We make building-block toys and mould nearly everything ourselves. For next year I want a twin-barrel anti-aircraft turret with a radar dish as the first "action" kit in the range, for builders of ten and up who want something that does a job on the desk afterwards. Plan on 20,000 kits a year. Factory cost has to stay under $18, box included. It must build with our 8 mm system: 8 mm hole pitch, 7.4 x 7.8 mm beams, 4.9 mm pin holes, 4.78 mm cross axles, 4.8 mm studs. No tools for the builder, and no joint that takes more than 50 N to push together.

Turning and firing must work from a phone. How the elevation gets set is up to you, but I want level to at least 25 degrees. It should reach any direction, do a full circle within 5 seconds, and stay where it was aimed. It needs at least 8 rounds aboard and 3 shots in 2 seconds. No shot may carry more than 0.08 J. Kids will grab it while it runs, so a held head or a jammed gun must not break anything. Electrics are 7.4 V like our other powered sets, with our 2 x 2 stud motor plug, charged over USB-C. Indoor use only.

Parked with the barrels forward and level, it has to fit a shelf space 280 mm deep, 170 wide and 260 high, and weigh under 800 g. Two limits on our side: side cores in our tools only draw square to the mould opening, and we have few people for hand assembly, so only the electrics and the odd bearing can be put together here. The customer builds the rest.

## Design

**Two powered motions, elevation by hand**

The phone must turn the head and fire the guns. Elevation is open. A third gear motor would need its own shells, lead, port and driver, and I would rather not spend part of the $18 on a motion that is set once and left. So two motors pan and fire, and the elevation is set by hand. It then needs friction to hold it.

The layout is a low base with a turntable, a column with the pan motor, and a head that tilts 80 mm above the turntable's upper holes. The barrels sit 56 mm either side of the centre line. Their muzzles reach 152 mm ahead of the pan axis and the head's rear beam 100 mm behind it, which suits the 280 mm shelf.

**Turning the head and keeping it there**

The pan motor gives 330 rpm. Driving the turntable ring directly with an 8-tooth pinion in 24 teeth would give 110 rpm, or 660 degrees a second. Nobody could aim that, and a spur pair does not lock.

A one-start worm solves both. It turns a 20-tooth wheel, then a 12-tooth gear, a 20:12 bevel pair and the ring pinion: 20 x 12/20 x 12/20 x 3 = 21.6 to 1. That is 15 rpm unloaded and about 85 degrees a second in use. The worm's lead angle is atan(3.14 / (2π x 6)) = 4.8 degrees, too shallow for the head to drive it back.

The price is efficiency, which I estimate at only 7% when new. The motor's 0.08 N m slip clutch then gives 0.08 x 21.6 x 0.07 = 0.12 N m at the head, against about 0.03 N m of turntable friction. Run in, it may reach 0.2 N m, which puts 0.2 / 0.012 = 17 N on the ring's teeth.

The turntable is a plain bearing in two halves, acetal over PA6, so that unlike plastics rub. A collar under the upper half snaps 0.4 mm a side over the lower one. It has 0.4 mm of radial room as moulded, half of it for the nylon to swell in damp air.

**Holding the elevation without a motor**

Friction pins are the cheapest brake in the system, but each gives only about 4 N mm. Two on the tilt axis make 8 N mm, and I estimate that the head's weight asks 40. Gearing fixes that. A curved rack stands on the column, and an 8-tooth pinion in the head rolls in it on two friction pins. The rack belongs to a 137-tooth circle, so the brake gives 8 x 137/8 = 137 N mm.

The tooth count comes from the grid. Eight modules back and one down from the tilt axis is 64.5 mm, and an internal 137-tooth circle needs 68.5 - 4 = 64.5 mm. The rack's back runs against the head's rear beam with 0.25 mm of play, and thin beams tie the pinion to that beam, so the teeth cannot climb out.

The travel is -0.7 to 29.5 degrees. It ends where an eye under the cowl meets the pan motor, and where a cross axle meets a column post.

**One motor, two guns**

Spinning wheels could throw the rounds, but each barrel would need its own pair and a drive to it. Elastic strikers need only a slow pull. A crank of 16 mm radius draws each striker back and slips off it.

One elastic pulls 2 to 3 N, so 3 x 0.016 = 0.05 N m, or about 0.09 with friction. Both at once could ask 0.18 N m, above the 0.15 that I rate the shaft for. Setting the cranks half a turn apart avoids this and makes the barrels fire in turn. The gears give 24/8 x 20/12 = 5 to 1, so the shaft turns about once a second and fires two shots. If a gun jams, the clutch slips at 0.08 x 5 x 0.48 = 0.19 N m, or 12 N on a crank pin.

Each striker ends on a TPE buffer. At about 15 N/mm it takes an estimated 45 mJ in 2.5 mm, with 37 N.

**Feeding by weight**

Five rounds lie on each striker's thin ram. When the ram is drawn back, one drops 4.2 mm to the bottom rail, which takes about 30 ms. The ram then pushes it out and slides under the next. The bore is 8.6 mm square for a round 7.4 mm wide and 7.8 mm high. There is no follower or gate to mould. The round is the system's straight axle connector in white.

**Pieces from few tools**

At this volume every plastic piece is injection moulded, and the cost depends on how often each tool is reused. Five panel shapes make all twelve side and skirt panels in two colours. Two fairing shapes serve both the bumper and the dish. The clear muzzle sleeves have the shape of a one-hole beam.

- Beams are ABS, parted in the middle plane. Their pin holes widen outward from there, so the mould halves form them without side cores. Pockets between the holes of the full-thickness beams keep the walls even.
- Pins and axles are acetal, which springs and runs dry in ABS.
- Small gears and the worm are acetal, and the larger wheels ABS, so no gear runs on its own material.
- Frames and brackets with crossing holes take side cores. The dish connectors bend 19 degrees, and our side cores cannot draw along that slant. Their slanted leg therefore carries a moulded axle, and only the straight leg has a socket.

**Power, leads and bought parts**

Six AA rechargeables weigh about 160 g and would take the kit past 800 g. A 7.4 V, 500 mAh lithium pack weighs 24 g. It sits with the receiver board in a box across the rear of the base. The board holds the radio, two motor drivers and the USB-C charger. The motors stall at 0.7 and 1.1 A, each behind a resettable fuse.

A slip ring would allow endless turning but costs money and hand work. Two ribbon leads hang in loops behind the box instead, with slack for one full turn in all. Gear motors, pack, leads, sockets, screws and elastics are bought.

**Building and service**

The factory assembles the motors and the battery box and snaps the turntable together. The customer builds the base frame round the turntable, then the column with its gears and motor, then adds the box and the base panels. The head follows: firing gearbox, sides, barrels, strikers, magazines, tilt brake, cowl and dish. The elastics hook over ball pins. What the customer builds pulls apart again by hand, except the axles held in several cross holes, until they are slimmed as called for below. The battery box opens with two screws. The motor shells snap shut for good.

**Check against the brief**

The model that follows still lacks five changes called for below, to the round, the pan drive, the pan's stop, the port marks and the axles driven through several cross holes. All five hold up its release, and shelf space, mass, rounds and rate of fire must be checked again with them.

- Shelf space: met. Parked, it is about 252 x 152 x 222 mm, against 280 x 170 x 260. The height stays under about 235 mm wherever the dish or the barrels stand.
- Mass under 800 g: met on an estimate of 700 g. The first kit must be weighed.
- 8 mm system, 7.4 V, motor plug, USB-C: met, with 8 mm pitch, 7.4 x 7.8 mm beams (the shoulder beams are 7.6 wide, still inside the pitch), 4.9 mm pin holes, 4.78 mm axles, 4.8 mm studs, a 7.4 V pack, two 2 x 2 stud ports and a USB-C socket.
- Phone control: the receiver board carries a Bluetooth module; to be tested with the app.
- No tools for the builder: met, as only the factory drives screws.
- Any direction: met, half a turn each way from one side. There is no stop, so a user who keeps turning will pull on the leads. One must be added that still leaves the full turn, with leads slightly longer than the model's, so that it acts before their slack runs out.
- Circle in 5 s: 360 / 85 = 4.2 s calculated, but the leads allow an unbroken circle only from one end of their slack to the other; to be tested.
- Level to 25 degrees: met, -0.7 to 29.5.
- Staying aimed: 137 against 40 N mm in tilt, and a self-locking worm in pan; to be tested once the friction pins have worn.
- 8 rounds: met, with 10.
- 3 shots in 2 s: 4 calculated; to be tested, with the feed at full elevation too.
- 0.08 J: a full 29.2 mm draw at a mean 2.5 N stores 0.073 J, and the striker keeps most of it; to be measured.
- Held or jammed: missed for a head twisted by hand. When a motor runs against a held head or a jammed gun, its clutch slips; to be tested. The pan clutch does not help if a child twists the head by hand, as the worm locks and the gear teeth take the load. A second slip clutch must go between the worm and the turntable ring; its torque has to be worked out, and it adds cost and takes room in the column.
- 50 N joints: missed on every axle driven through several cross holes at once. Each pin is designed for under 20 N and each axle hole for 10 to 40 N, but a frame that goes onto four pins could ask 80 N at once and must be pressed on corner by corner. One long axle across the deck's three panels would be pushed through three cross holes, which could ask 30 to 120 N. Each panel therefore has its own three-module axles, front and rear, at 40 N at most each. They meet inside the knuckles, which carry the middle panel between its neighbours. The outer axle that ties each barrel to its shoulder beams is still pushed through five cross holes, which could ask 50 to 200 N; to be tested. The inner one passes four, which could ask 40 to 160 N, and shorter axles in the head and the column pass two to four, for 20 to 160 N. Axles driven through several fixed cross holes must be slimmed, all but the end that goes in last, so that only one hole grips, at 40 N at most; that needs new tools, and their hold must be tested too. Shafts that carry gears or cranks keep their full section, with those pieces pushed on one at a time.
- Cost under $18: not costed, and open until the moulded pieces, bought parts, factory work and box have been priced together. Two motors, hand elevation, shared tools, hanging leads and customer assembly serve it.
- Side cores and factory labour: met, as every side core draws square to the mould opening, and only the two motors, the battery box and the turntable are put together in the factory.

Three weak spots remain. An empty gun keeps cycling, as no sensor counts the shots; the app must time the ten and stop the motor. The two motor ports are alike, so the leads can be swapped; each port and its plug need a matching mark. The 23.6 mm round is small enough to swallow, so projectile and small-parts rules must be cleared for each market before tooling. It must become too long to fit wholly into the small-parts cylinder, whatever the builder's age, so it cannot stay the system's connector and needs a mould of its own. The striker must draw back by more than the round's length, so magazine, striker, crank and the head's frame round them have to be worked out anew, with a softer elastic to stay under 0.08 J.

design.py (build123d, millimetres) builds the pieces and their assembly, and ends with product, the parts list, where each made piece names the folder of its shop programs. Its other words: bodies: what moves as one, the first standing still; joins: how the copies of a body hold; joints: a tree, each at 0 in the pose drawn; stops: copies that meet at the end of a range; couples: gears, screws, belts and cables; followers: pushed along until they touch; springs: their two ends; cables: drawn only; order: each copy with the way it comes from, and how far; show: about six seconds of the product at work; yearly: how many are made in a year; spec: the ratings, loads, sizes and flows of such a product; drives: what moves each axis; tools: tool points with their payload. Part 1 of 3:

FILE: design.py
"""Twin-barrel building block turret: a kit of moulded beams, pins and panels on an 8 mm grid."""

import math
from contextlib import contextmanager
from functools import cache

from build123d import *


# ---------------------------------------------------------------- the block system's standard faces
M = 8.0  # one module: the hole pitch
WIDE, THICK, THIN = 7.4, 7.8, 3.8  # beam section
HOLE, RECESS, RECESS_DEEP = 4.9, 6.2, 0.8  # system pin hole and its counterbores
AXLE, ARM, GRIP = 4.78, 1.85, 0.04  # system cross axle; a cross hole is smaller by GRIP across two tips, so its cores are held to 0.02
GIVE = 0.08  # at the flanks and the other two tips it is so much wider, so that it springs and takes an axle with 10 to 40 N
AXLE_SHORT, AXLE_LEAD = 0.4, 0.5  # an axle is short of its modules, and chamfered
GATE_ROOM = 0.4  # more room at an axle's end in a blind hole, for the rest of its gate
PIN, PIN_BORE, COLLAR, COLLAR_HALF = 4.8, 3.0, 6.0, 0.7  # system pin
BARB, LIP, SLIT = 0.35, (0.4, 0.05, 0.45), (6.2, 1.7)  # a pin's lip, with its back, crest and lead; each leg gives under 6 N, so it goes in and out with less than 20 N
BEAD, BEAD_SLOT, LONG_SLIT = 0.15, (8.0, 2.8), 4.8  # a long pin's middle bead sinks 0.1 into its slot, under 13 N a side
RIB = 0.2  # a friction pin: its ribs bend each leg 0.12 in the hole, for 4 N a leg and 4 N mm
STUD, STUD_HIGH, ROD, BALL = 4.8, 1.7, 3.2, 5.9  # system stud, bar and tow ball
POCKET_RING, POCKET_HALF, POCKET_DEEP = 3.7, 2.4, 2.0  # coring between two holes
WALL, DRAFT, LEAST_DRAFT, INSIDE_CORNER = 1.3, 0.7, 0.6, 0.3
SLOPE = math.tan(math.radians(DRAFT))

# ---------------------------------------------------------------- gears, module 1
PRESSURE, BACKLASH, ADDENDUM, DEDENDUM, GEAR_FACE = 20, 0.15, 0.85, 1.15, 3.8
PINION_TEETH, IDLER_TEETH, WHEEL_TEETH = 8, 12, 24
WORM_WHEEL_TEETH, PAN_TEETH = 20, 12
WORM_RADIUS, WORM_LEAD, WORM_TURNS = 6, math.pi, 1.5  # one right-hand start; its lead angle of 4.8 degrees locks itself
PINION_ROOT, PINION_FACE, HUB_LONG, HUB_MOUTH, WEB = 3.0, 7.0, 7.4, 0.9, 1.8  # a hub is short of its module, to leave room for its gate
BEVEL_SMALL, BEVEL_LARGE, BEVEL_FACE = 12, 20, 0.3  # face as a share of the cone distance
RING_TEETH, RING_TIP, TABLE_TEETH = 24, 11.45, 56
RACK_CIRCLE, RACK_GAPS, RACK_TIP, RACK_FACE, RACK_RADIUS = 137, range(3, 34), 67.9, 6.0, 10 * M  # its gaps are counted from straight down
RACK_BACK = 84.2  # its back runs on the head's rear beam with 0.25 of play
RACK_HOLES, RACK_CROSS_HOLE = (15, 30, 37.5, 52.5, 60, 75, 82.5), 45
RACK_FOOT = (10, 1)  # the cross hole in its lower end, in modules below and behind the tilt axis

# ---------------------------------------------------------------- turntable, from the row of its upper holes
TABLE_PLATE, TABLE_TOP, TABLE_OPENING, TABLE_SKIRT = -6.0, -4.6, 14.7, -13.0
TABLE_BASE, TABLE_FLOOR, TABLE_RADIUS, TABLE_LOW_HOLES, TABLE_LUG_TRIM = -12.6, -11.1, 22.0, -22.0, 21.3
TABLE_PAD, LUG_SADDLE = 0.85, 2.5  # the raised middle of the plate, and the level between the lobes of a lug
TOP_CORING = (TABLE_PLATE - 0.5, 2.8, 10, 2.4)  # level, depth, length and width of the pocket under each upper lug
COLLAR_WALL, COLLAR_BEAD, TABLE_PLAY = 1.2, 0.8, 0.2  # the collar under the plate snaps over the lower half
TABLE_SWELL = 0.2  # more room in the collar, as the nylon lower half swells in damp air

# ---------------------------------------------------------------- panels
ARCH_CENTRE, ARCH_RADIUS, ARCH_EDGE = (20, -15.7), 29.4, 18.4
ARCH_END_HOLE, SCOOP, REBATE = (2 * M, M), 7.6, 1.4  # the high edge steps back by REBATE beside each seam
BROW_CENTRE, BROW_RIB = (17.5, -15), 1.1  # the brow's lower arch runs into the round of its end bosses
BOSS_BACK = ((ARCH_EDGE + 0.6, M), (ARCH_EDGE - 0.3, 2 * M))  # it leans, as the mould's halves shut on each other there
LONG_TAPER = ((16, -WIDE / 2), (42, 2), (52, 14), (50, ARCH_EDGE))
SHORT_TAPER = ((16, -WIDE / 2), (27, -2.5), (31, 7), (38.5, 15), (36.5, ARCH_EDGE))
FAIRING_TOP, FAIRING_WALL, FAIRING_ROOT, FAIRING_SINK = 5.0, 1.2, 5.0, -0.4
FAIRING_CREASE, FAIRING_FACET, FAIRING_STEP = ((0, 5.5), (36, 4.2)), 32, (17, -0.9, 1.6)  # the facet falls away from the crease; the step's corner and depth
FAIRING_PLAN, FAIRING_DIMPLE = ((0, -WIDE / 2), (35, -WIDE / 2), (37.5, 0.5), (32.5, 6.6), (0, 11.9)), (1.5 * M, 1.6)
DECK_CORNER, DECK_CROWN, DECK_REAR, DECK_WALL = 17.3, (10.4, 23.2), (4 * M, 3 * M), 2.0  # from its front hole
TONGUE = 4.8  # a knuckle or a wedge reaches so far into a notch of the deck

# ---------------------------------------------------------------- head pieces, paths and holes in modules
SHOULDER_PATH = ((0, 0), (4, 0), (6.5, 2), (6.5, 4))
SHOULDER_WIDE = 7.6  # in mm; wider than a beam so that its rims fill
TAIL_ANGLE = 19  # the bend of a striker's tail
TAIL = [(-k * math.cos(math.radians(TAIL_ANGLE)), k * math.sin(math.radians(TAIL_ANGLE)), -TAIL_ANGLE) for k in (1, 2, 3)]  # its holes, and how they are turned
WAIST, WAIST_LONG, WAIST_NECK, WAIST_SLIT = 6.5, 5.0, 3.2, 1.1  # in mm: the axle end of a cross block between its flanges
LINK_END, LINK_ROUND, LINK_SHANK, LINK_GROOVE = 19.4, 5.0, 4.4, (3.0, 1.3)  # in mm: the corner link
FORK_SLOT, FORK_SLOT_AT = (4.6, 1.1), (7.4, 3.6, 1.3)  # two slots core out each flank of the fork's nose
WEB_POCKET, WEB_POCKET_AT = (1.8, 1.8, 1.6), (11.3, 1.4)  # a pair in each face at both ends of an H beam's web
BUFFER_EYE = 3.2  # the hollow in the nose of the rubber buffer
TIP_DIAMETER, TIP_LONG, TIP_FLUTES = 8.6, 18, 6
ROD_LONG, WING_ANGLE, ROD_LEAN = 41, 19, 14

# ---------------------------------------------------------------- motors and battery box
MOTOR_WIDE, MOTOR_CORNER, NOSE_LONG, MOTOR_WALL = 23.8, 4.5, 16, 1.2
MEDIUM_LONG, LARGE_LONG = 47.8, 55.8
GEARBOX, GEARBOX_LONG, SOCKET = 21.6, 12, 7.4
CAN, CAN_FLATS, MEDIUM_CAN, LARGE_CAN = 20.2, 15.2, 25, 32
CATCH, NOSE_CATCH, CASE_CATCH = (3, 2.2, 0.5), 13.7, 17.4  # the gearbox's ramped lugs, and the levels of their square faces
CASE_EAR = (-2 * M, 0, 2 * M + THICK / 2)  # the medium motor's hole between the column's posts
DISH_SOCKET = 1.9  # the two bosses for the dish, from the large motor's face
LEAD_CORE, LEAD_SLOT, LEAD_AT = 1.3, (1.2, 5.4), 5.5  # the slot pinches the ribbon, to keep a pull off the solder
TILE_SIZE, TILE_AT = (36, 12, 1.8), 29
CASE_ROUND, CASE_STEP, CASE_END_HIGH, CASE_HORN = 6, (38, 41), 9.3, (7.2, 6.2, 3.5)  # the large case steps down over the can's flat, between two horns
LAND, CASE_NOTCH, CASE_NOTCH_AT = (13.7, 5.6), (3.2, 3.6), (8.2, 9.9, 24)  # the medium motor's raised lands, which carry its corners down the nose, and the notches in two corners
CLIP, CLIP_BARB, CLIP_LEDGE = (6, 1.0, 3.2), 0.4, (9.1, 7.3)  # the tile's clips, and the corner of the case's room that they catch behind
BOX_LONG, BOX_WIDE, BOX_FLOOR, BOX_HIGH, BOX_TUBE = 63.6, 31.6, 7.9, 19.0, 6.6
LID_SHOULDER, LID_TOP, LID_CROWN, LID_RIDGE = 24.2, 28.8, 46, (2.2, 27.4)  # the ridge runs the whole length of the upper side
BOX_TUBE_FROM, BOX_JOG = 2.6, (16, 20)  # the tubes end short of the rim; the seam steps up to the board between these half lengths
BOX_SCREW, BOX_SCREW_LONG, BOX_SCREW_AT, BOX_BOSS = 2.2, 9.5, 25.8, 5.0
BOARD_SIZE, BOARD_AT = (58, 27, 1.0), 21.6
PORTS, PORT_Y, PLUG = (-12, 12), -2.5, (15.8, 15.8, 8)  # the system's stacking motor plug, 2 x 2 modules
CONTACTS, CONTACTS_HIGH, CRUSH = (11.6, 4.6), 2.4, 0.05  # its contact block stands in place of one row of studs and keys it; it crushes the studs' ribs by CRUSH
SWITCH_AT, LAMP_AT, CHARGE_LAMP_AT, PACK_PLUG_AT, NOTCH_AT = (0, 10), (-2, 5.2), (2, 5.2), (-12, 9.6), -19.6
CHARGE_AT, CHARGE_WINDOW, CHARGE_HIGH = (13, 10), (9.2, 4.5), 7.5  # USB-C socket; the lid's window steadies its shell and tabs
SWITCH_WELL, SWITCH_WINDOW = (12, 7.4, 26.6), (9.6, 4.2)  # width, inner edge and floor of the finger's well
PACK, PACK_AT = (42, 25, 10.2), 1.7  # two 502540 cells, with 2 mm above them to swell in
BAND = 1.3  # cord of the elastic loops


# ================================================================ shared features
def cross(across, arm, pinch=0):
    """It is shorter by pinch across its two tips on X."""
    with BuildSketch() as section:
        Rectangle(across, arm)
        if pinch:
            Circle((across - pinch) / 2, mode=Mode.INTERSECT)
        Rectangle(arm, across)
        Circle(across / 2, mode=Mode.INTERSECT)
    return section.sketch


def turned(points, axis):
    """A half section in the XY plane, revolved about X, or in the XZ plane about Z."""
    with BuildPart() as body:
        with BuildSketch(Plane.XY if axis == Axis.X else Plane.XZ):
            Polygon(*points, align=None)
        revolve(axis=axis)
    return body.part


@cache
def pin_hole(thick=THICK, slope=SLOPE):
    seat, out = thick / 2 - RECESS_DEEP, thick / 2 + 0.2
    half = [(HOLE / 2 + seat * slope, seat), (RECESS / 2, seat), (RECESS / 2 + SLOPE, out), (0, out)]
    return turned([(r, -z) for r, z in half[::-1]] + [(HOLE / 2, 0)] + half, Axis.Z)


@cache
def axle_hole(long=M + 0.2, pinch=GIVE):
    with BuildPart() as tool:
        extrude(cross(AXLE - GRIP + pinch, ARM - GRIP + GIVE, pinch), long / 2, both=True)
    return tool.part


@cache
def drafted_socket(deep):
    """A cross hole that a half of the mould forms: it grips at z = 0 and widens toward +Z."""
    with BuildPart() as tool:
        for level in (0, deep):
            wider = 2 * level * math.tan(math.radians(LEAST_DRAFT)) - 1.5 * GRIP
            add(Plane.XY.offset(level) * cross(AXLE + wider + GIVE, ARM + wider + GIVE, GIVE).face())
        loft(ruled=True)
    return tool.part


@cache
def drafted_axle_hole():
    with BuildPart() as tool:
        add(drafted_socket(M / 2 + 0.1))
        mirror(about=Plane.XY)
    return tool.part


@cache
def lug_relief():
    """The inner counterbore of a lug hole. It runs out toward +Z, so that it needs no side core."""
    with BuildPart() as tool:
        with BuildSketch(Plane.XZ.offset(THICK / 2 - RECESS_DEEP).rotated((-DRAFT, 0, 0))):
            Circle(RECESS / 2)
            Polygon((-RECESS / 2, 0), (RECESS / 2, 0), (RECESS / 2 + 0.1, 5), (-RECESS / 2 - 0.1, 5), align=None)
        extrude(amount=RECESS_DEEP + 0.3)
    return tool.part


@cache
def lug_hole():
    """A pin hole along Y in a lug, which opens toward +Y."""
    seat = THICK / 2 - RECESS_DEEP
    with BuildPart() as tool:
        add(turned([(0, -seat - 0.1), (HOLE / 2, -seat - 0.1), (HOLE / 2 + 2 * seat * SLOPE, seat), (RECESS / 2, seat),
                    (RECESS / 2, M / 2 + 0.1), (0, M / 2 + 0.1)], Axis.Z), rotation=(-90, 0, 0))
        add(lug_relief())
    return tool.part


@cache
def pocket():
    with BuildPart() as tool:
        for level, grow in ((THICK / 2 - POCKET_DEEP, 0), (THICK / 2 + 0.2, 0.03)):
            with BuildSketch(Plane.XY.offset(level)):
                Rectangle(M / 2, 2 * (POCKET_HALF + grow))
                with Locations((-M / 2, 0), (M / 2, 0)):
                    Circle(POCKET_RING - grow, mode=Mode.SUBTRACT)
        loft(ruled=True)
        mirror(about=Plane.XY)
    return tool.part


def track(path, wide=WIDE):
    """The outline of a beam along a path in modules."""
    with BuildSketch() as outline:
        with Locations([(x * M, y * M) for x, y in path]):
            Circle(wide / 2)
        for a, b in zip(path, path[1:]):
            with Locations(((a[0] + b[0]) * M / 2, (a[1] + b[1]) * M / 2)):
                Rectangle(math.dist(a, b) * M, wide, rotation=math.degrees(math.atan2(b[1] - a[1], b[0] - a[0])))
        if len(path) > 2:
            fillet([v for v in outline.vertices() if all(math.dist((v.X, v.Y), (x * M, y * M)) > wide / 2 + 0.01 for x, y in path)], INSIDE_CORNER)
    return outline.sketch


def liftarm(outline, pins, axles=(), thick=THICK):
    """A flat piece with pin holes and cross holes on the grid, cored out between neighbours. A third number turns a hole."""
    holes = [hole[:2] for hole in (*pins, *axles)]
    webs = [Location(((a[0] + b[0]) * M / 2, (a[1] + b[1]) * M / 2), math.degrees(math.atan2(b[1] - a[1], b[0] - a[0])))
            for i, a in enumerate(holes) for b in holes[:i] if abs(math.dist(a, b) - 1) < 0.01]
    webs = [web for i, web in enumerate(webs) if all((web.position - other.position).length > 0.9 * M for other in webs[:i])]  # one pocket at a corner
    with BuildPart() as arm:
        extrude(outline, thick / 2, taper=DRAFT)
        mirror(about=Plane.XY)
        for places, tool in ((pins, pin_hole(thick)), (axles, drafted_axle_hole())):
            if places:
                with Locations([Location((x * M, y * M), sum(turn)) for x, y, *turn in places]):
                    add(tool, mode=Mode.SUBTRACT)
        if webs and thick == THICK:
            with Locations(webs):
                add(pocket(), mode=Mode.SUBTRACT)
    return arm.part


def row(count):
    return [(i, 0) for i in range(count)]


@cache
def straight_beam(count):
    return liftarm(track([(0, 0), (count - 1, 0)] if count > 1 else [(0, 0)]), row(count))


def swelling(start, rise, top, fall, proud):
    """Crescents on a pin's two legs: the barrel's own round pushed outward, so that they sink flush as the legs close."""
    r, sunk = PIN / 2, PIN / 2 - proud - 0.05
    with BuildPart() as pair:
        with Locations((start, proud), (start, -proud)):
            add(turned([(0, 0), (0, sunk), (rise, r), (rise + top, r), (rise + top + fall, sunk), (rise + top + fall, 0)], Axis.X))
    return pair.part


@cache
def pin_end(modules, friction=False):
    """A hollow, slit pin along +X from the middle of its collar; a long one has a bead one module short of its lip."""
    end, r = modules * M - 0.1, PIN / 2
    lip = end - sum(LIP)
    with BuildPart() as pin:
        add(turned([(0, 0), (0, COLLAR / 2), (COLLAR_HALF, COLLAR / 2), (COLLAR_HALF, r), (end, r), (end, 0)], Axis.X))
        add(swelling(lip, *LIP, BARB))
        if friction:
            add(swelling(lip - 1.4, 0.6, 1.1, 0.1, RIB))
        if modules > 1:
            add(swelling(lip - M, 0.4, 0.7, 0.4, BEAD))
        add(turned([(1, 0), (1, PIN_BORE / 2 + 0.1 - end * SLOPE), (end, PIN_BORE / 2 + 0.1), (end, 0)], Axis.X), mode=Mode.SUBTRACT)
        with BuildSketch():
            with Locations((end, 0)):
                SlotOverall(2 * (SLIT[0] if modules == 1 else LONG_SLIT), SLIT[1])
            if modules > 1:
                with Locations((end - LONG_SLIT - 0.9 - BEAD_SLOT[0] / 2, 0)):
                    SlotOverall(*BEAD_SLOT)
        extrude(amount=M / 2, both=True, mode=Mode.SUBTRACT)
    return pin.part


@cache
def axle_bar(long):
    with BuildPart() as bar:
        Cylinder(AXLE / 2, long, rotation=(0, 90, 0))
        chamfer(bar.edges().filter_by(GeomType.CIRCLE), AXLE_LEAD)
        extrude(Plane.YZ * cross(M, ARM), long, both=True, mode=Mode.INTERSECT)
    return bar.part


def axle_end(modules, short=0):
    """A cross axle along +X from the origin."""
    long = modules * M - AXLE_SHORT / 2 - short
    with BuildPart() as stub:
        add(axle_bar(2 * long))
        split(bisect_by=Plane.YZ)
    return stub.part


def other_hand(piece, about=Plane.YZ):
    with BuildPart() as mirrored:
        add(piece)
        mirror(about=about, mode=Mode.REPLACE)
    return mirrored.part


def two_ended(back, front):
    with BuildPart() as pin:
        add(back, rotation=(0, 0, 180))
        add(front)
    return pin.part


def eye(stub, hole):
    """A ring with a hole along Z, and a pin or axle along X from the edge of its module."""
    with BuildPart() as ring:
        Cylinder(WIDE / 2 - 0.2, M / 2 - 0.2, rotation=(0, 90, 0), align=(Align.CENTER, Align.CENTER, Align.MIN))
        extrude(track([(0, 0)]), THICK / 2, both=True, taper=DRAFT)
        with Locations((M / 2 - 0.25, 0)):
            Cylinder(AXLE / 2, 0.5, rotation=(0, 90, 0))
        with Locations((M / 2, 0)):
            add(stub)
        add(hole, mode=Mode.SUBTRACT)
    return ring.part


def socket_tube(long):
    """A tube along -X with a blind cross hole."""
    with BuildPart() as tube:
        Cylinder(WIDE / 2 - 0.1, long, rotation=(0, -90, 0), align=(Align.CENTER, Align.CENTER, Align.MIN))
        with Locations(Location((-M, 0, 0), (0, 90, 0))):
            add(axle_hole(M + 2 * GATE_ROOM), mode=Mode.SUBTRACT)
    return tube.part


def tooth_half_angle(teeth, radius, thinner):
    base = teeth / 2 * math.cos(math.radians(PRESSURE))
    involute = lambda r: math.tan(a := math.acos(min(base / r, 1))) - a
    return (math.pi / 2 - thinner) / teeth + involute(teeth / 2) - involute(radius)


def toothed(teeth, root, tip, thinner=BACKLASH, only=None):
    """Involute teeth of module 1, the first on +X; with only, a sector of those teeth."""
    start = max(root, teeth / 2 * math.cos(math.radians(PRESSURE)))
    flank = [(r, tooth_half_angle(teeth, r, thinner)) for r in (start, (start + tip) / 2, tip)]
    polar = lambda r, a: (r * math.cos(a), r * math.sin(a))
    pitch, foot, numbers = 2 * math.pi / teeth, flank[0][1], only or range(teeth)
    with BuildSketch() as outline:
        with BuildLine():
            for k in numbers:
                for way in (-1, 1):
                    ThreePointArc(*[polar(r, k * pitch + way * a) for r, a in flank])
                    if start > root:
                        Line(polar(root, k * pitch + way * foot), polar(start, k * pitch + way * foot))
                Line(polar(tip, k * pitch - flank[2][1]), polar(tip, k * pitch + flank[2][1]))
                if not only or k != numbers[-1]:
                    Line(polar(root, k * pitch + foot), polar(root, (k + 1) * pitch - foot))
            if only:
                Polyline(polar(root, numbers[-1] * pitch + foot), (0, 0), polar(root, numbers[0] * pitch - foot))
        make_face()
    return outline.sketch


# ================================================================ beams
def make_beam_1():
    return straight_beam(1)


def make_beam_2():
    return straight_beam(2)


def make_beam_3():
    return straight_beam(3)


def make_beam_4():
    return straight_beam(4)


def make_beam_5():
    return straight_beam(5)


def make_beam_6():
    return straight_beam(6)


def make_beam_7():
    return straight_beam(7)


def make_beam_9():
    return straight_beam(9)


def make_beam_11():
    return straight_beam(11)


def make_beam_15():
    return straight_beam(15)


def make_muzzle_sleeve():
    return straight_beam(1)


# The holes of each flat piece, in modules: pin holes, then cross holes.
FLAT_HOLES = {
    "thin beam 2": ([], row(2)),
    "thin beam 3": ([(1, 0)], [(0, 0), (2, 0)]),
    "thin beam 4": ([], row(4)),
    "thin beam 5": ([(1, 0), (2, 0), (4, 0)], [(0, 0), (3, 0)]),
    "thin beam 6": ([(1, 0), (3, 0), (5, 0)], [(0, 0), (2, 0), (4, 0)]),
    "short crank": ([(1, 0)], [(0, 0)]),
    "crank": ([(1, 0), (2, 0)], [(0, 0)]),
    "short angle beam": (row(3) + [(0, 1)], [(3, 0)]),
    "long angle beam": (row(5) + [(0, 1), (0, 2)], []),
    "shoulder beam": ([(0, 0), (2, 0), (3, 0), (4, 0), (6.5, 3)], [(1, 0), *SHOULDER_PATH[2:]]),
    "thin post": ([(0, 1), (0, 2), (0, 4)], [(0, 0), (1, 0), (0, 3)]),
    "quadrant": ([(1, 0), (0, 1)], [(0, 0), (2, 0), (0, 2)]),
    "wedge beam": (row(2), [(2, 0)]),
    "buffer": (row(1), []),
    "thin angle beam": ([(2, 0), (3, 0)], [(0, 0), (1, 0), (4, 0), (0, 1), (0, 2), (0, 3)]),
    "thin bent beam": ([TAIL[1]], [(0, 0), (1, 0), TAIL[0], TAIL[2]]),
}


def make_thin_beam_2():
    return liftarm(track([(0, 0), (1, 0)]), *FLAT_HOLES["thin beam 2"], THIN)


def make_thin_beam_3():
    return liftarm(track([(0, 0), (2, 0)]), *FLAT_HOLES["thin beam 3"], THIN)


def make_thin_beam_4():
    return liftarm(track([(0, 0), (3, 0)]), *FLAT_HOLES["thin beam 4"], THIN)


def make_thin_beam_5():
    return liftarm(track([(0, 0), (4, 0)]), *FLAT_HOLES["thin beam 5"], THIN)


def make_thin_beam_6():
    return liftarm(track([(0, 0), (5, 0)]), *FLAT_HOLES["thin beam 6"], THIN)


def make_thin_post():
    return liftarm(track([(1, 0), (0, 0), (0, 4)]), *FLAT_HOLES["thin post"], THIN)


def make_thin_angle_beam():
    return liftarm(track([(4, 0), (0, 0), (0, 3)]), *FLAT_HOLES["thin angle beam"], THIN)


def make_thin_bent_beam():
    return liftarm(track([(1, 0), (0, 0), TAIL[2][:2]]), *FLAT_HOLES["thin bent beam"], THIN)


def make_short_crank():
    return liftarm(track([(0, 0), (1, 0)]), *FLAT_HOLES["short crank"])


def make_crank():
    return liftarm(track([(0, 0), (2, 0)]), *FLAT_HOLES["crank"])


def make_short_angle_beam():
    return liftarm(track([(3, 0), (0, 0), (0, 1)]), *FLAT_HOLES["short angle beam"])


def make_long_angle_beam():
    return liftarm(track([(4, 0), (0, 0), (0, 2)]), *FLAT_HOLES["long angle beam"])


def leg_coring(a, b, clear, wide=2 * POCKET_HALF):
    """Pockets in both faces of a leg that has no holes, from a to b in modules."""
    long, angle = math.dist(a, b) * M, math.degrees(math.atan2(b[1] - a[1], b[0] - a[0]))
    with BuildPart() as tool:
        with BuildSketch(Plane.XY.offset(M / 2)):
            with Locations(Location((a[0] * M, a[1] * M), angle) * Pos(long / 2, 0)):
                RectangleRounded(long - 2 * clear, wide, 1)
        extrude(amount=WALL / 2 - M / 2, taper=DRAFT)
        fillet(tool.faces().sort_by(Axis.Z)[0].edges(), WALL / 2)
        mirror(about=Plane.XY)
    return tool.part


def make_shoulder_beam():
    with BuildPart() as beam:
        add(liftarm(track(SHOULDER_PATH, SHOULDER_WIDE), *FLAT_HOLES["shoulder beam"]))
        add(leg_coring(*SHOULDER_PATH[1:3], M / 2 + 0.5), mode=Mode.SUBTRACT)
    return beam.part


def make_buffer():
    """The system's two-module rubber damper. At about 15 N/mm its nose stops a striker's 45 mJ in 2.5 mm, with 37 N."""
    with BuildPart() as buffer:
        add(liftarm(track([(0, 0), (1, 0)]), *FLAT_HOLES["buffer"]))
        with Locations((M, 0)):
            add(turned([(0, -M / 2), (BUFFER_EYE / 2 + 0.1, -M / 2), (BUFFER_EYE / 2, 0), (BUFFER_EYE / 2 + 0.1, M / 2), (0, M / 2)], Axis.Z), mode=Mode.SUBTRACT)
    return buffer.part


def make_quadrant():
    with BuildSketch() as outline:
        Circle(2 * M + WIDE / 2)
        Rectangle(3 * M, 3 * M, align=Align.MIN, mode=Mode.INTERSECT)
        add(track([(2, 0), (0, 0), (0, 2)]))
    with BuildPart() as quadrant:
        add(liftarm(outline.sketch, *FLAT_HOLES["quadrant"], THIN))
        with BuildSketch():
            Circle(2 * M - 1)
            with Locations((M / 2 + 0.6, M / 2 + 0.6)):
                Rectangle(2 * M, 2 * M, align=Align.MIN, mode=Mode.INTERSECT)
        extrude(amount=THIN, both=True, mode=Mode.SUBTRACT)
    return quadrant.part


def make_wedge_beam():
    with BuildSketch() as outline:
        add(track([(0, 0), (2, 0)]))
        Polygon((2 * M, -WIDE / 2), (2 * M + 2, -WIDE / 2), (2 * M + TONGUE, 2.6), (2 * M + TONGUE, WIDE / 2), (2 * M, WIDE / 2), align=None)
    return liftarm(outline.sketch, *FLAT_HOLES["wedge beam"])


def make_h_beam():
    with BuildSketch() as outline:
        with Locations((-2 * M, -M), (2 * M, -M)):
            add(track([(0, 0), (0, 2)]))
        Rectangle(4 * M, WIDE)
        fillet(outline.vertices().filter_by_position(Axis.Y, -M / 2, M / 2), INSIDE_CORNER)
    with BuildPart() as beam:
        add(liftarm(outline.sketch, [(x, y) for x in (-2, 2) for y in (-1, 0, 1)]))
        with Locations([Location((x * M, 0, 0), (90, 0, 0)) for x in (-1, 0, 1)]):
            add(pin_hole(), mode=Mode.SUBTRACT)
        for way in (1, -1):
            with BuildSketch(Plane.XY.offset(way * THICK / 2)):
                with GridLocations(2 * WEB_POCKET_AT[0], 2 * WEB_POCKET_AT[1], 2, 2):
                    Rectangle(*WEB_POCKET[:2])
            extrude(amount=-way * WEB_POCKET[2], taper=DRAFT, mode=Mode.SUBTRACT)
    return beam.part


BRACKET_BAR_HOLES, BRACKET_EYE = [(x * M, 0, 0) for x in (1, 2, 3)], Location((0, M), 90)


def make_angle_bracket():
    """An L whose holes look three ways: along Z at both ends of its bar, along Y between them, and along X in its upright."""
    with BuildSketch() as outline:
        add(track([(0, 0), (4, 0)]))
        Rectangle(THICK, 1.5 * M, align=(Align.CENTER, Align.MIN))
        fillet(vertices().sort_by_distance((M / 2, M / 2, 0))[0], INSIDE_CORNER)
    with BuildPart() as bracket:
        add(liftarm(outline.sketch, [(0, 0), (4, 0)]))
        with BuildSketch(Plane.YZ):
            with Locations((M, 0)):
                Rectangle(M, 2 * M, align=(Align.MIN, Align.CENTER))
            with Locations((M - 0.2, 0)):
                Circle(THICK / 2 + 0.01, mode=Mode.SUBTRACT)
        extrude(amount=M, both=True, mode=Mode.SUBTRACT)
        with Locations([Location(at, (90, 0, 0)) for at in BRACKET_BAR_HOLES]):
            add(pin_hole(), mode=Mode.SUBTRACT)
        with Locations(BRACKET_EYE):
            add(lug_hole(), mode=Mode.SUBTRACT)
    return bracket.part


FRAME_UPRIGHT_HOLES = [(x, y) for x in (-3, -2, -1, 1, 2, 3) for y in (-2, 2)]
FRAME_SIDE_HOLES = [(0, 2, 0), (0, -2, 180)] + [(x, y, -30 * x) for x in (-3, 3) for y in (-1, 0, 1)]


def make_frame():
    with BuildSketch() as outline:
        RectangleRounded(6 * M + THICK, 4 * M + THICK, WIDE / 2)
    with BuildPart() as frame:
        add(liftarm(outline.sketch, FRAME_UPRIGHT_HOLES))
        for way in (1, -1):
            with BuildSketch(Plane.XY.offset(way * M / 2)):
                Rectangle(5 * M + 0.3, 3 * M + 0.3)
            extrude(amount=-way * M / 2, taper=DRAFT, mode=Mode.SUBTRACT)
        with Locations([Location((x * M, y * M), turn) for x, y, turn in FRAME_SIDE_HOLES]):
            add(lug_hole(), mode=Mode.SUBTRACT)
    return frame.part


# ================================================================ connectors
def cross_block(count, first):
    """Pin holes along Z, and at the origin one hole across them."""
    with BuildSketch() as outline:
        add(track([(0, 0), (count - 1, 0)]))
        Rectangle(M, WIDE)
    with BuildPart() as block:
        add(liftarm(outline.sketch, row(count)[1:]))
        with BuildSketch(Plane.XZ):
            Rectangle(M, 2 * M, align=(Align.MAX, Align.CENTER))
            with Locations((0.2, 0)):
                Circle(THICK / 2 + 0.01, mode=Mode.SUBTRACT)
        extrude(amount=M, both=True, mode=Mode.SUBTRACT)
        add(first, rotation=(90, 0, 0), mode=Mode.SUBTRACT)
    return block.part


def waisted_block(count):
    """A cross block whose axle end is a slit sleeve between two flanges, tied to the first ring by a neck."""
    with BuildPart() as waist:
        for level in (0, M / 2):
            with BuildSketch(Plane.XY.offset(level)):
                Rectangle(1.5 * M, WAIST_LONG + 2 * level * SLOPE)
                with Locations((M, 0)):
                    Circle(POCKET_RING + (M / 2 - level) * SLOPE, mode=Mode.SUBTRACT)
        loft(ruled=True)
        mirror(about=Plane.XY)
        with BuildSketch(Plane.XZ):
            Circle(WAIST / 2)
            Rectangle(M, WAIST_NECK, align=(Align.MIN, Align.CENTER))
        extrude(amount=M, both=True, mode=Mode.SUBTRACT)
    with BuildPart() as block:
        add(cross_block(count, axle_hole(pinch=0)))  # only its flanges are closed, so they grip all four tips
        add(waist.part, mode=Mode.SUBTRACT)
        Box(WAIST_SLIT, WAIST_LONG - 0.4, M, mode=Mode.SUBTRACT)
    return block.part


def make_cross_block_2():
    return waisted_block(2)


def make_cross_block_3():
    return waisted_block(3)


def make_corner_block():
    return cross_block(3, pin_hole())


def connector(modules):
    """Two cross sockets in line, and a pin hole between them."""
    with BuildPart() as body:
        tube = socket_tube(modules * M / 2 - 0.2)
        add(two_ended(tube, tube))
        extrude(track([(0, 0)]), THICK / 2, both=True, taper=DRAFT)
        add(pin_hole(), mode=Mode.SUBTRACT)
    return body.part


def make_axle_connector():
    """The straight connector; in white it is the ammunition."""
    return connector(3)


def make_short_connector():
    return connector(2)


def make_round():
    return make_axle_connector()


def make_eye_pin():
    return eye(pin_end(1), pin_hole())


def make_eye_axle():
    """Its bore has no draft, as it is the seat of a friction pin."""
    return eye(axle_end(1), pin_hole(slope=0))


def make_cross_eye():
    return eye(axle_end(1), drafted_axle_hole())


def make_rod_holder():
    with BuildPart() as holder:
        add(socket_tube(1.5 * M - 0.2))
        add(eye(axle_end(1), pin_hole()))
        add(pin_hole(), mode=Mode.SUBTRACT)
    return holder.part


def make_angle_connector():
    # A side core draws only square to the mould, so the slanted leg carries its axle in place of a second socket
    with BuildPart() as leg:
        Cylinder(WIDE / 2 - 0.1, 1.5 * M - 0.1, rotation=(0, 90, 0), align=(Align.CENTER, Align.CENTER, Align.MIN))
        with Locations((1.5 * M - 0.1, 0)):
            add(axle_end(1))
        add(leg_coring((0.4, 0), (1.5, 0), 1.3, 3.2), mode=Mode.SUBTRACT)
    with BuildPart() as connector:
        add(socket_tube(1.5 * M - 0.2))
        add(leg.part, rotation=(0, 0, WING_ANGLE))
        extrude(track([(0, 0)]), THICK / 2, both=True, taper=DRAFT)
        add(pin_hole(), mode=Mode.SUBTRACT)
    return connector.part


def make_corner_tube():
    """A five-module link with a short cross socket in each end, which flares into a flat, grooved shank."""
    neck, (wide, deep) = LINK_END - LINK_ROUND, LINK_GROOVE
    with BuildPart() as link:
        Cylinder(WIDE / 2, 2 * LINK_END, rotation=(0, 90, 0))
        with BuildSketch(Plane.XZ):
            Polygon((-neck, M / 2), (3 - neck, LINK_SHANK / 2), (neck - 3, LINK_SHANK / 2), (neck, M / 2), align=None)
            fillet(vertices().sort_by(Axis.Y)[:2], 5)
            mirror(about=Plane.XZ)
        extrude(amount=M, both=True, mode=Mode.SUBTRACT)
        for way in (1, -1):
            with BuildSketch(Plane.XY.offset(way * M / 2)):
                SlotOverall(2 * neck - 1, wide)
            extrude(amount=way * (LINK_SHANK / 2 - deep - M / 2), taper=3, mode=Mode.SUBTRACT)
        with Locations([Location((x, 0, 0), (0, 90, 0)) for x in (-2.5 * M, 2.5 * M)]):
            add(axle_hole(M + 0.6), mode=Mode.SUBTRACT)
    return link.part


def fork_slots(way, reach=M):
    x, floor, z = FORK_SLOT_AT
    with BuildPart() as tool:
        for level in (z, -z):
            for out in (0, M / 2, reach):
                with BuildSketch(Plane((x, way * (floor + out), level), (1, 0, 0), (0, way, 0))):
                    Rectangle(*[size + 2 * min(out, M / 2) * SLOPE for size in FORK_SLOT])
            loft(ruled=True)
    return tool.part


def make_fork():
    """The clevis beside a barrel that anchors the striker's elastic. Its own Z is the ball pin's axis, its Y the axles'."""
    inner, outer, nose = M / 2 + 0.1, M - 0.1, M + WIDE / 2
    with BuildPart() as arms:
        with BuildSketch(Plane.XZ):
            with Locations((0, M / 2)):
                SlotOverall(M + WIDE, WIDE, rotation=90)
        extrude(amount=M, both=True)
        with BuildSketch():
            with Locations((0, (inner + outer) / 2), (0, -(inner + outer) / 2)):
                Rectangle(M, outer - inner)
        extrude(amount=2 * M, both=True, taper=LEAST_DRAFT, mode=Mode.INTERSECT)
    with BuildPart() as fork:
        with BuildSketch():
            Polygon((1, outer - 0.1), (1, 0.1 - outer), (4.4, 0.1 - outer), (nose, -1.8), (nose, 1.8), (4.4, outer - 0.1), align=None)
            fillet(vertices().sort_by(Axis.X)[-2:], 3.5)
            Rectangle(M + 0.2, 2 * inner + 0.2, mode=Mode.SUBTRACT)
        extrude(amount=THICK / 2 - 0.1, both=True, taper=DRAFT)
        add(arms.part)
        with Locations((M, 0)):
            add(pin_hole(), mode=Mode.SUBTRACT)
        with Locations([Location((0, 0, z), (90, 0, 0)) for z in (0, M)]):
            add(axle_hole(2 * M + 1), mode=Mode.SUBTRACT)
        for way in (1, -1):
            add(fork_slots(way), mode=Mode.SUBTRACT)
    return fork.part


def spool(diameter, waist, flange, long=THICK):
    half = [(waist / 2, long / 2 - flange - 0.3), (diameter / 2, long / 2 - flange), (diameter / 2, long / 2), (0, long / 2)]
    return turned([(r, -z) for r, z in half[::-1]] + half, Axis.Z)


def make_bush():
    with BuildPart() as bush:
        add(spool(WIDE, 6.6, 1.2))
        add(axle_hole(), mode=Mode.SUBTRACT)
    return bush.part


def make_half_bush():
    with BuildPart() as bush:
        add(spool(WIDE, 6.6, 1.1, THIN))
        add(axle_hole(), mode=Mode.SUBTRACT)
    return bush.part


def make_knuckle():
    """A sleeve of two modules along Z, whose tongue lies flush in a notch of the deck."""
    with BuildPart() as sleeve:
        with BuildSketch():
            Circle(WIDE / 2 + 0.05)
            with Locations((0, WIDE / 2 + 0.05)):
                Rectangle(TONGUE, DECK_WALL, align=(Align.MIN, Align.MAX))
        extrude(amount=M - 0.2, both=True, taper=LEAST_DRAFT)
        add(turned([(0, -M), (HOLE / 2 + M * SLOPE, -M), (HOLE / 2, 0), (HOLE / 2 + M * SLOPE, M), (0, M)], Axis.Z), mode=Mode.SUBTRACT)
    return sleeve.part


# ================================================================ pins and axles
def make_pin():
    return two_ended(pin_end(1, friction=True), pin_end(1, friction=True))


def make_long_pin():
    return two_ended(pin_end(1, friction=True), pin_end(2, friction=True))


def make_axle_pin():
    return two_ended(axle_end(1, GATE_ROOM), pin_end(1))


def make_long_axle_pin():
    return two_ended(axle_end(1), pin_end(2))


def make_stub_pin():
    return two_ended(axle_end(0.5), pin_end(1, friction=True))


def make_pin_axle():
    return two_ended(pin_end(1), axle_end(2))


def make_stop_pin():
    with BuildPart() as pin:
        with Locations(Location((-M / 2 - 0.05, 0, 0), (0, 90, 0))):
            add(spool(WIDE, 6.5, 1.1, THICK - 0.1))
        add(pin_end(2))
        with Locations((-0.25, 0)):
            Cylinder(COLLAR / 2, 0.5, rotation=(0, 90, 0))
        with Locations(Location((-M / 2 - 0.6, 0, 0), (0, 90, 0))):
            add(axle_hole(M), mode=Mode.SUBTRACT)
    return pin.part


def ball_coring():
    return turned([(-1.5, 0), (-1.5, 0.8), (6, 0.7), (6, 0)], Axis.X)


def make_ball_pin():
    with BuildPart() as pin:
        add(pin_end(1), rotation=(0, 0, 180))
        add(turned([(0, 0), (0, COLLAR / 2), (COLLAR_HALF, COLLAR / 2), (COLLAR_HALF, ROD / 2), (5, ROD / 2), (5, 0)], Axis.X))
        with Locations((5, 0)):
            Sphere(BALL / 2, rotation=(0, 90, 0))
        add(ball_coring(), mode=Mode.SUBTRACT)
    return pin.part


def make_stud_pin():
    with BuildPart() as pin:
        add(pin_end(1), rotation=(0, 0, 180))
        add(turned([(0, 0), (0, COLLAR / 2), (COLLAR_HALF, COLLAR / 2), (COLLAR_HALF, 2.7), (2.6, 2.7), (2.6, 0)], Axis.X))
        with BuildSketch(Plane.YZ.offset(0.5)):
            Ellipse((ROD - GRIP) / 2, (ROD - GRIP + GIVE) / 2)  # it springs round the bar
        extrude(amount=2.5, both=True, mode=Mode.SUBTRACT)
    return pin.part


def make_axle_1():
    return axle_bar(M - AXLE_SHORT)


def make_axle_2():
    return axle_bar(2 * M - AXLE_SHORT)


def make_axle_3():
    return axle_bar(3 * M - AXLE_SHORT)


def make_axle_4():
    return axle_bar(4 * M - AXLE_SHORT)


def make_axle_5():
    return axle_bar(5 * M - AXLE_SHORT)


def make_axle_7():
    return axle_bar(7 * M - AXLE_SHORT)


def make_axle_9():
    return axle_bar(9 * M - AXLE_SHORT)


def make_dish_rod():
    return turned([(-4, 0), (-4, ROD / 2 - 0.3), (-3.7, ROD / 2), (0, ROD / 2), (0, 2.2), (3.4, 2.2), (3.8, ROD / 2),
                   (ROD_LONG - 0.3, ROD / 2), (ROD_LONG, ROD / 2 - 0.3), (ROD_LONG, 0)], Axis.X)


def make_gun_tip():
    r = TIP_DIAMETER / 2
    with BuildPart() as tip:
        add(turned([(0, 0), (r - 1, 0), (r, 2), (r - 0.25, TIP_LONG - 2), (r - 0.7, TIP_LONG), (2.1, TIP_LONG), (1.9, M + 1.2), (0, M + 1.2)], Axis.Z))
        with Locations(Location((0, 0, M), (180, 0, 0))):
            add(drafted_socket(M + 0.1), mode=Mode.SUBTRACT)
        with BuildSketch(Plane.XY.offset(TIP_LONG)):
            with PolarLocations(r + 0.1, TIP_FLUTES):
                Circle(1.2)
        extrude(amount=M + 2 - TIP_LONG, taper=DRAFT, mode=Mode.SUBTRACT)
    return tip.part


# ================================================================ gears
def spur_gear(teeth, face, root=None):
    with BuildPart() as gear:
        extrude(toothed(teeth, root or teeth / 2 - DEDENDUM, teeth / 2 + ADDENDUM), face / 2, both=True)
        Cylinder(min(WIDE / 2, root or M) - 0.05, HUB_LONG)
        add(axle_hole(), mode=Mode.SUBTRACT)
    return gear.part


def make_gear_8():
    return spur_gear(PINION_TEETH, PINION_FACE, PINION_ROOT)


def make_gear_12():
    return spur_gear(IDLER_TEETH, GEAR_FACE)


def hub_mouth(level, way):
    """The lead-in of a cross hole, in the face of a hub that looks the given way along Z."""
    return turned([(0, level - way * HUB_MOUTH), (AXLE / 2 + 0.05, level - way * HUB_MOUTH), (AXLE / 2 + 0.15, level), (0, level)], Axis.Z)


def webbed_gear(teeth):
    rim = teeth / 2 - 2.4
    with BuildPart() as gear:
        add(spur_gear(teeth, GEAR_FACE))
        for way in (1, -1):
            add(turned([(3.9, way * 2), (4.1, way * WEB / 2), (rim - 0.2, way * WEB / 2), (rim, way * 2)], Axis.Z), mode=Mode.SUBTRACT)
            add(hub_mouth(way * HUB_LONG / 2, way), mode=Mode.SUBTRACT)
    return gear.part


def make_gear_20():
    return webbed_gear(WORM_WHEEL_TEETH)


def make_gear_24():
    with BuildPart() as gear:
        add(webbed_gear(WHEEL_TEETH))
        with PolarLocations(6.8, 4, 45):
            Cylinder(2.2, M, mode=Mode.SUBTRACT)
    return gear.part


def bevel_back(teeth, mate):
    """How far from the cone's apex a bevel gear's hub starts, just inside the flat behind its teeth."""
    return mate / 2 + DEDENDUM * teeth / math.hypot(teeth, mate) + 0.2


def bevel_gear(teeth, mate, hub_end):
    """A straight bevel gear about Z, its apex at the origin and its body toward -Z."""
    cone, reach = math.atan2(teeth, mate), math.hypot(teeth, mate) / 2
    virtual, back = teeth / math.cos(cone), bevel_back(teeth, mate)
    heel = lambda up: (teeth / 2 + up * math.cos(cone), -mate / 2 + up * math.sin(cone))
    flank = [(up, (virtual / 2 + up) * tooth_half_angle(virtual, virtual / 2 + up, BACKLASH + 0.05)) for up in (-DEDENDUM - 0.3, 0, ADDENDUM)]
    (root_r, root_z), toe = heel(-DEDENDUM), 1 - BEVEL_FACE
    with BuildPart() as tooth:
        for size in (toe, 1.2):
            with BuildSketch(Plane(Vector(teeth / 2, 0, -mate / 2) * size, (0, 1, 0), (math.sin(cone), 0, -math.cos(cone)))):
                with BuildLine():
                    for way in (-1, 1):
                        ThreePointArc(*[(way * half * size, up * size) for up, half in flank])
                    for up, half in (flank[0], flank[2]):
                        Line((-half * size, up * size), (half * size, up * size))
                make_face()
        loft(ruled=True)
    with BuildPart() as gear:
        with PolarLocations(0, teeth):
            add(tooth.part)
        add(turned([(0, root_z * toe), (root_r * toe, root_z * toe), (root_r * 1.3, root_z * 1.3), (0, root_z * 1.3)], Axis.Z))
        add(turned([(0, 0), (heel(ADDENDUM)[0] - 0.1, 0), (heel(ADDENDUM)[0], -back - 0.8), (0, -back - 0.8)], Axis.Z), mode=Mode.INTERSECT)
        with BuildSketch(Plane.XY.offset(-back)):
            Circle(WIDE / 2 + 0.05)
        extrude(amount=back - hub_end, taper=DRAFT)
        add(axle_hole(4 * M), mode=Mode.SUBTRACT)
    return gear.part


def make_bevel_12():
    return bevel_gear(BEVEL_SMALL, BEVEL_LARGE, 1.5 * M)


def make_bevel_20():
    hub_end = M - 0.3
    with BuildPart() as gear:
        add(bevel_gear(BEVEL_LARGE, BEVEL_SMALL, hub_end))
        split(bisect_by=Plane.XY.offset(-hub_end))
        add(hub_mouth(-hub_end, -1), mode=Mode.SUBTRACT)
    return gear.part


def make_worm():
    """The system's short worm, about Z. Its groove crosses +X at z = 0, and its thread ends bluntly in the parting."""
    root, tip = WORM_RADIUS - DEDENDUM, WORM_RADIUS + ADDENDUM
    half = lambda r: (WORM_LEAD / 2 - BACKLASH) / 2 + (WORM_RADIUS - r) * math.tan(math.radians(PRESSURE))
    with BuildPart() as thread:
        with BuildLine():
            path = Helix(WORM_LEAD, WORM_TURNS * WORM_LEAD, WORM_RADIUS)
        with BuildSketch(Plane.XZ):
            Polygon(*[(r, way * half(r)) for r, way in ((root - 0.2, -1), (tip, -1), (tip, 1), (root - 0.2, 1))], align=None)
        sweep(path=path, is_frenet=True)
    with BuildPart() as worm:
        Cylinder(root, HUB_LONG, rotation=(0, 0, 45))
        with Locations(Location((0, 0, -WORM_TURNS * WORM_LEAD / 2), 180 - 180 * WORM_TURNS)):
            add(thread.part)
        Cylinder(WIDE / 2, THICK)
        add(axle_hole(), mode=Mode.SUBTRACT)
    return worm.part

def make_rack():
    """Nearly a quarter ring about the origin, from +X toward +Y, with its teeth inside and a cross hole in its foot."""
    rim, out, root, web, pitch = 71.4, RACK_BACK, RACK_CIRCLE / 2 + DEDENDUM, 1.0, 360 / RACK_CIRCLE
    half = [(root + 0.1, 0), (root + 0.15, WIDE / 2), (rim, WIDE / 2), (rim + 0.1, web), (75.9, web), (76, WIDE / 2), (77.2, WIDE / 2),
            (77.3, web), (out - 1.3, web), (out - 1.2, WIDE / 2), (out - 0.05, WIDE / 2), (out, 0)]
    ring = lambda angles: [Rot(0, 0, a) * Pos(RACK_RADIUS, 0) for a in angles]
    start, end, foot = (RACK_GAPS.start - 0.5) * pitch, (RACK_GAPS.stop - 0.5) * pitch, Pos(Vector(RACK_FOOT) * M)
    with BuildPart() as rack:
        with BuildSketch(Plane.XZ):
            Polygon(*half, *[(r, -z) for r, z in half[-2:0:-1]], align=None)
        revolve(axis=Axis.Z, revolution_arc=90)
        with BuildSketch():
            Circle(root + 0.6)
            Circle(RACK_TIP, mode=Mode.SUBTRACT)
            add(toothed(RACK_CIRCLE, RACK_TIP - 0.3, root, -BACKLASH, RACK_GAPS), mode=Mode.SUBTRACT)
        extrude(amount=RACK_FACE / 2, both=True)
        with BuildSketch():
            Polygon((0, 0), *[Vector(2 * out, 0).rotate(Axis.Z, a) for a in (start, end)], align=None)
        extrude(amount=THICK / 2, both=True, taper=DRAFT, mode=Mode.INTERSECT)
        with BuildSketch():
            with Locations(*ring([*RACK_HOLES, RACK_CROSS_HOLE]), foot):
                Circle(WIDE / 2 - 0.01)
        extrude(amount=THICK / 2 - 0.1, both=True, taper=LEAST_DRAFT)
        with Locations(ring(RACK_HOLES)):
            add(pin_hole(), mode=Mode.SUBTRACT)
        with Locations(*ring([RACK_CROSS_HOLE]), foot):
            add(drafted_axle_hole(), mode=Mode.SUBTRACT)
    return rack.part


# ================================================================ turntable
def lug(foot, holes, way):
    """Two lugs of three lobes that stand on the level foot and point up or down."""
    with BuildPart() as block:
        with BuildSketch(Plane.XY.offset(foot)):
            with Locations((0, 2 * M)):
                Rectangle(2 * M + WIDE + 0.2, THICK)
        extrude(amount=holes + way * M / 2 - foot, taper=DRAFT)
        with BuildSketch(Plane.XZ):
            with Locations((0, holes)):
                with GridLocations(M, 0, 3, 1):
                    Circle(WIDE / 2 + 0.02)
                Rectangle(2 * M, 2 * LUG_SADDLE)
            with Locations((0, holes - way * M)):
                Rectangle(4 * M, 2 * M)
        extrude(amount=3 * M, both=True, mode=Mode.INTERSECT)
        with Locations([Location((x, 2 * M, holes), (0, 90 - 90 * way, 0)) for x in (-M, 0, M)]):
            add(lug_hole(), mode=Mode.SUBTRACT)
        mirror(about=Plane.XZ)
    return block.part


def lug_coring(level=TABLE_BASE + 2, deep=-7, long=2 * M, wide=3.2):
    with BuildPart() as tool:
        with BuildSketch(Plane.XY.offset(level)):
            with GridLocations(0, 4 * M + 4 - wide, 1, 2):
                RectangleRounded(long, wide, 1)
        extrude(amount=deep, taper=DRAFT)
    return tool.part


def make_turntable_base():
    top, floor, r = TABLE_PLATE - 0.05, TABLE_FLOOR, TABLE_RADIUS
    with BuildPart() as base:
        add(lug(TABLE_BASE, TABLE_LOW_HOLES, -1))
        add(turned([(0, TABLE_BASE), (TABLE_LUG_TRIM, TABLE_BASE), (TABLE_LUG_TRIM - 0.2, -30), (0, -30)], Axis.Z), mode=Mode.INTERSECT)
        add(turned([(RING_TIP, TABLE_BASE), (r, TABLE_BASE), (r - 0.08, top), (r - 1.5, top), (r - 1.6, floor), (TABLE_OPENING - 0.1, floor),
                    (TABLE_OPENING - 0.25, TABLE_TOP), (RING_TIP + 1, TABLE_TOP), (RING_TIP, TABLE_TOP - 0.8)], Axis.Z))
        extrude(Plane.XY.offset(TABLE_BASE) * toothed(RING_TEETH, RING_TIP - 0.1, RING_TEETH / 2 + DEDENDUM, -BACKLASH - 0.1), 2 * M, mode=Mode.SUBTRACT)
        add(lug_coring(), mode=Mode.SUBTRACT)
    return base.part


def make_turntable_top():
    rim, arm, catch = TABLE_TEETH / 2 - DEDENDUM, TABLE_RADIUS + TABLE_SWELL + TABLE_PLAY, TABLE_BASE - TABLE_PLAY
    pilot = TABLE_RADIUS - 1.6 - TABLE_PLAY
    with BuildPart() as top:
        extrude(Plane.XY.offset(TABLE_SKIRT) * toothed(TABLE_TEETH, rim, TABLE_TEETH / 2 + ADDENDUM), TABLE_PLATE + 0.5 - TABLE_SKIRT)
        add(turned([(0, TABLE_SKIRT), (rim - 1.2, TABLE_SKIRT), (rim - 1.4, TABLE_PLATE), (0, TABLE_PLATE)], Axis.Z), mode=Mode.SUBTRACT)
        add(turned([(rim - 0.2, TABLE_PLATE + 0.5), (rim + 3, TABLE_PLATE + 0.5), (rim + 3, TABLE_PLATE - 2)], Axis.Z), mode=Mode.SUBTRACT)
        add(turned([(0, TABLE_PLATE), (pilot - 1.3, TABLE_PLATE), (pilot - 1.2, TABLE_PLATE - 2.8), (pilot, TABLE_PLATE - 2.8), (pilot, TABLE_PLATE),
                    (rim - 0.3, TABLE_PLATE), (rim - 0.5, TABLE_TOP), (0, TABLE_TOP)], Axis.Z))
        add(turned([(arm - 0.08, TABLE_PLATE), (arm, catch + 0.1), (arm - COLLAR_BEAD, catch - 0.45), (arm - COLLAR_BEAD, catch - 0.6), (arm + 0.2, catch - 1.8),
                    (arm + COLLAR_WALL - 0.1, catch - 1.8), (arm + COLLAR_WALL + 0.05, TABLE_PLATE)], Axis.Z))
        with BuildSketch(Plane.XY.offset(TABLE_TOP)):
            Circle(rim - 0.7)
            Rectangle(8 * M, 4 * M + THICK - 0.4, mode=Mode.INTERSECT)
        extrude(amount=TABLE_PAD, taper=5)
        Cylinder(TABLE_OPENING, 4 * M, mode=Mode.SUBTRACT)
        add(lug(TABLE_TOP, 0, 1))
        add(lug_coring(*TOP_CORING), mode=Mode.SUBTRACT)
    return top.part


# ================================================================ panels
def barrel_vault(centre, radius, long=16 * M):
    with BuildPart() as vault:
        with Locations((0, *centre)):
            Cylinder(radius, long, rotation=(0, 90, 0))
    return vault.part


def end_boss():
    """The boss under a curved panel's edge, with a pin hole along X whose mouth faces -X."""
    y, z = ARCH_END_HOLE
    with BuildPart() as boss:
        with BuildSketch(Plane.YZ):
            with Locations((y, z)):
                Circle(WIDE / 2)
            Polygon((y - WIDE / 2, z), *BOSS_BACK, (y - WIDE / 2 - 0.2, 2 * M), align=None)
        extrude(amount=M, both=True)
        with BuildSketch(Plane.XY.offset(z + 5.5)):
            with Locations((0, y)):
                Rectangle(THICK, 2 * M)
        extrude(amount=-1.5 * M, taper=DRAFT, mode=Mode.INTERSECT)
        add(barrel_vault(ARCH_CENTRE, ARCH_RADIUS - WALL / 2), mode=Mode.INTERSECT)
        with Locations(Location((0, y, z), 90) * Rot(0, 180, 0)):
            add(lug_hole(), mode=Mode.SUBTRACT)
    return boss.part


def sunk_seat():
    return turned([(0, -WIDE / 2), (WIDE / 2 - 0.08, -WIDE / 2), (WIDE / 2, 2.6), (SCOOP / 2 + 1.1, 2.6), (SCOOP / 2 + 1.25, 12), (0, 12)], Axis.Z)


def sunk_hole():
    with BuildPart() as tool:
        add(pin_hole())
        add(turned([(0, THICK / 2), (SCOOP / 2 - 0.3, THICK / 2), (SCOOP / 2, 2 * M), (0, 2 * M)], Axis.Z))
    return tool.part


def apron(long):
    """The wall under a panel's low edge."""
    with BuildPart() as wall:
        with BuildSketch(Plane.XY.offset(3)):
            with Locations((0, (WALL - WIDE) / 2 + 0.1)):
                Rectangle(long, WALL)
        extrude(amount=-3 - WIDE / 2, taper=DRAFT)
    return wall.part


def curved_panel(plan, holes, ends, dimple=None):
    """An arched skin over the plan outline, with sunk pin holes along Z at its low edge and end bosses at its high edge."""
    with BuildPart() as seats:
        with Locations([(x, 0) for x in holes]):
            add(sunk_seat())
        if holes[1:]:
            add(apron(holes[1] - holes[0]))
        add(barrel_vault(ARCH_CENTRE, ARCH_RADIUS - WALL / 2), mode=Mode.INTERSECT)
    with BuildPart() as panel:
        add(barrel_vault(ARCH_CENTRE, ARCH_RADIUS))
        add(barrel_vault(ARCH_CENTRE, ARCH_RADIUS - WALL), mode=Mode.SUBTRACT)
        with BuildSketch(Plane.XY.offset(-M)):
            Polygon(*plan, align=None)
            fillet(vertices(), 0.6)
        extrude(amount=3 * M, mode=Mode.INTERSECT)
        add(seats.part)
        for x, way in ends:
            with Locations((x, 0)):
                add(end_boss() if way < 0 else end_boss().mirror(Plane.YZ))
        with Locations([(x, 0) for x in holes]):
            add(sunk_hole(), mode=Mode.SUBTRACT)
        if dimple:
            with Locations((dimple, 15, 13.3 + 3.6)):
                Sphere(4, mode=Mode.SUBTRACT)
    return panel.part


def make_curved_panel():
    end = 3.5 * M - 0.1
    half = [(end, -WIDE / 2), (end, ARCH_EDGE - REBATE), (2.3 * M, ARCH_EDGE - REBATE), (2.3 * M - REBATE, ARCH_EDGE)]
    return curved_panel(half + [(-x, y) for x, y in half[::-1]], (-2 * M, 2 * M), ((-3 * M, -1), (3 * M, 1)))


def brow_section(inward):
    """All that lies under the brow's skin, or so far inside it."""
    centre, boss = Vector(BROW_CENTRE), Vector(ARCH_END_HOLE)
    up, lip = (boss - centre).normalized(), WIDE / 2 + 0.1 - inward
    radius = (boss - centre).length + lip
    with BuildSketch() as section:
        with BuildLine():
            arch = CenterArc(centre, radius, 180, -up.get_angle(Vector(-1, 0)))
            TangentArc(arch @ 1, boss + Vector(lip, 0), tangent=arch % 1)
            Polyline(boss + Vector(lip, 0), (boss.X + lip, centre.Y), arch @ 0)
        make_face()
    return Plane.YZ * section.sketch


def brow_pocket():
    """The opening in each end of the brow, between its boss, its skin and its rib."""
    y, z = ARCH_END_HOLE
    with BuildSketch() as opening:
        add(Plane.YZ.to_local_coords(brow_section(WALL)))
        with Locations((y, z - WIDE / 2 + BROW_RIB)):
            Rectangle(2 * M, M, align=(Align.MAX, Align.MIN), mode=Mode.INTERSECT)
        with Locations(ARCH_END_HOLE):
            Circle(WIDE / 2, mode=Mode.SUBTRACT)
        fillet(vertices(), 0.5)
    return opening.sketch


def make_brow_panel():
    """The cowl of the head: an arch with two sunk holes, a rounded rear lip and an open frame at each end."""
    (y, z), end, frame, holes = ARCH_END_HOLE, 3.5 * M - 0.1, THICK - RECESS_DEEP, [(-2 * M, 0), (2 * M, 0)]
    with BuildPart() as inside:
        with BuildSketch(Plane.YZ.offset(end - frame)):
            with Locations(ARCH_END_HOLE):
                Circle(WIDE / 2)
            with Locations((y, z - WIDE / 2)):
                Rectangle(2 * M, M, align=(Align.MAX, Align.MIN))
        extrude(amount=frame)
        mirror(about=Plane.YZ)
        with Locations(holes):
            add(sunk_seat())
        add(apron(4 * M))
        extrude(brow_section(WALL / 2), end, both=True, mode=Mode.INTERSECT)
    with BuildPart() as brow:
        extrude(brow_section(0), end, both=True)
        extrude(brow_section(WALL), end, both=True, mode=Mode.SUBTRACT)
        with BuildSketch(Plane.YZ):
            Polygon((-WIDE / 2, -M / 2), (M, -M / 2), (M, z), (3 * M, z), (3 * M, 2 * M), (-WIDE / 2, 2 * M), align=None)
        extrude(amount=end, both=True, mode=Mode.INTERSECT)
        add(inside.part)
        with Locations(holes):
            add(sunk_hole(), mode=Mode.SUBTRACT)
        with BuildPart(mode=Mode.SUBTRACT):
            extrude(Plane.YZ.offset(end) * brow_pocket(), -frame - 0.1, taper=DRAFT)
            with Locations((end, y, z)):
                add(turned([(0, 0), (0, RECESS / 2), (-RECESS_DEEP, RECESS / 2), (-RECESS_DEEP, HOLE / 2 + frame * SLOPE), (-frame - 1, HOLE / 2), (-frame - 1, 0)], Axis.X))
            mirror(about=Plane.YZ)
    return brow.part


@cache
def tapered_panel(tip):
    rebate = [(2 * M + REBATE, ARCH_EDGE), (2 * M, ARCH_EDGE - REBATE), (0.1, ARCH_EDGE - REBATE)]
    return curved_panel([(0.1, -WIDE / 2), *tip, *rebate], (1.5 * M,), ((M / 2, -1),), 1.5 * M)


def make_long_taper_a():
    return tapered_panel(LONG_TAPER)


def make_long_taper_b():
    return other_hand(tapered_panel(LONG_TAPER))


def make_short_taper_a():
    return tapered_panel(SHORT_TAPER)


def make_short_taper_b():
    return other_hand(tapered_panel(SHORT_TAPER))
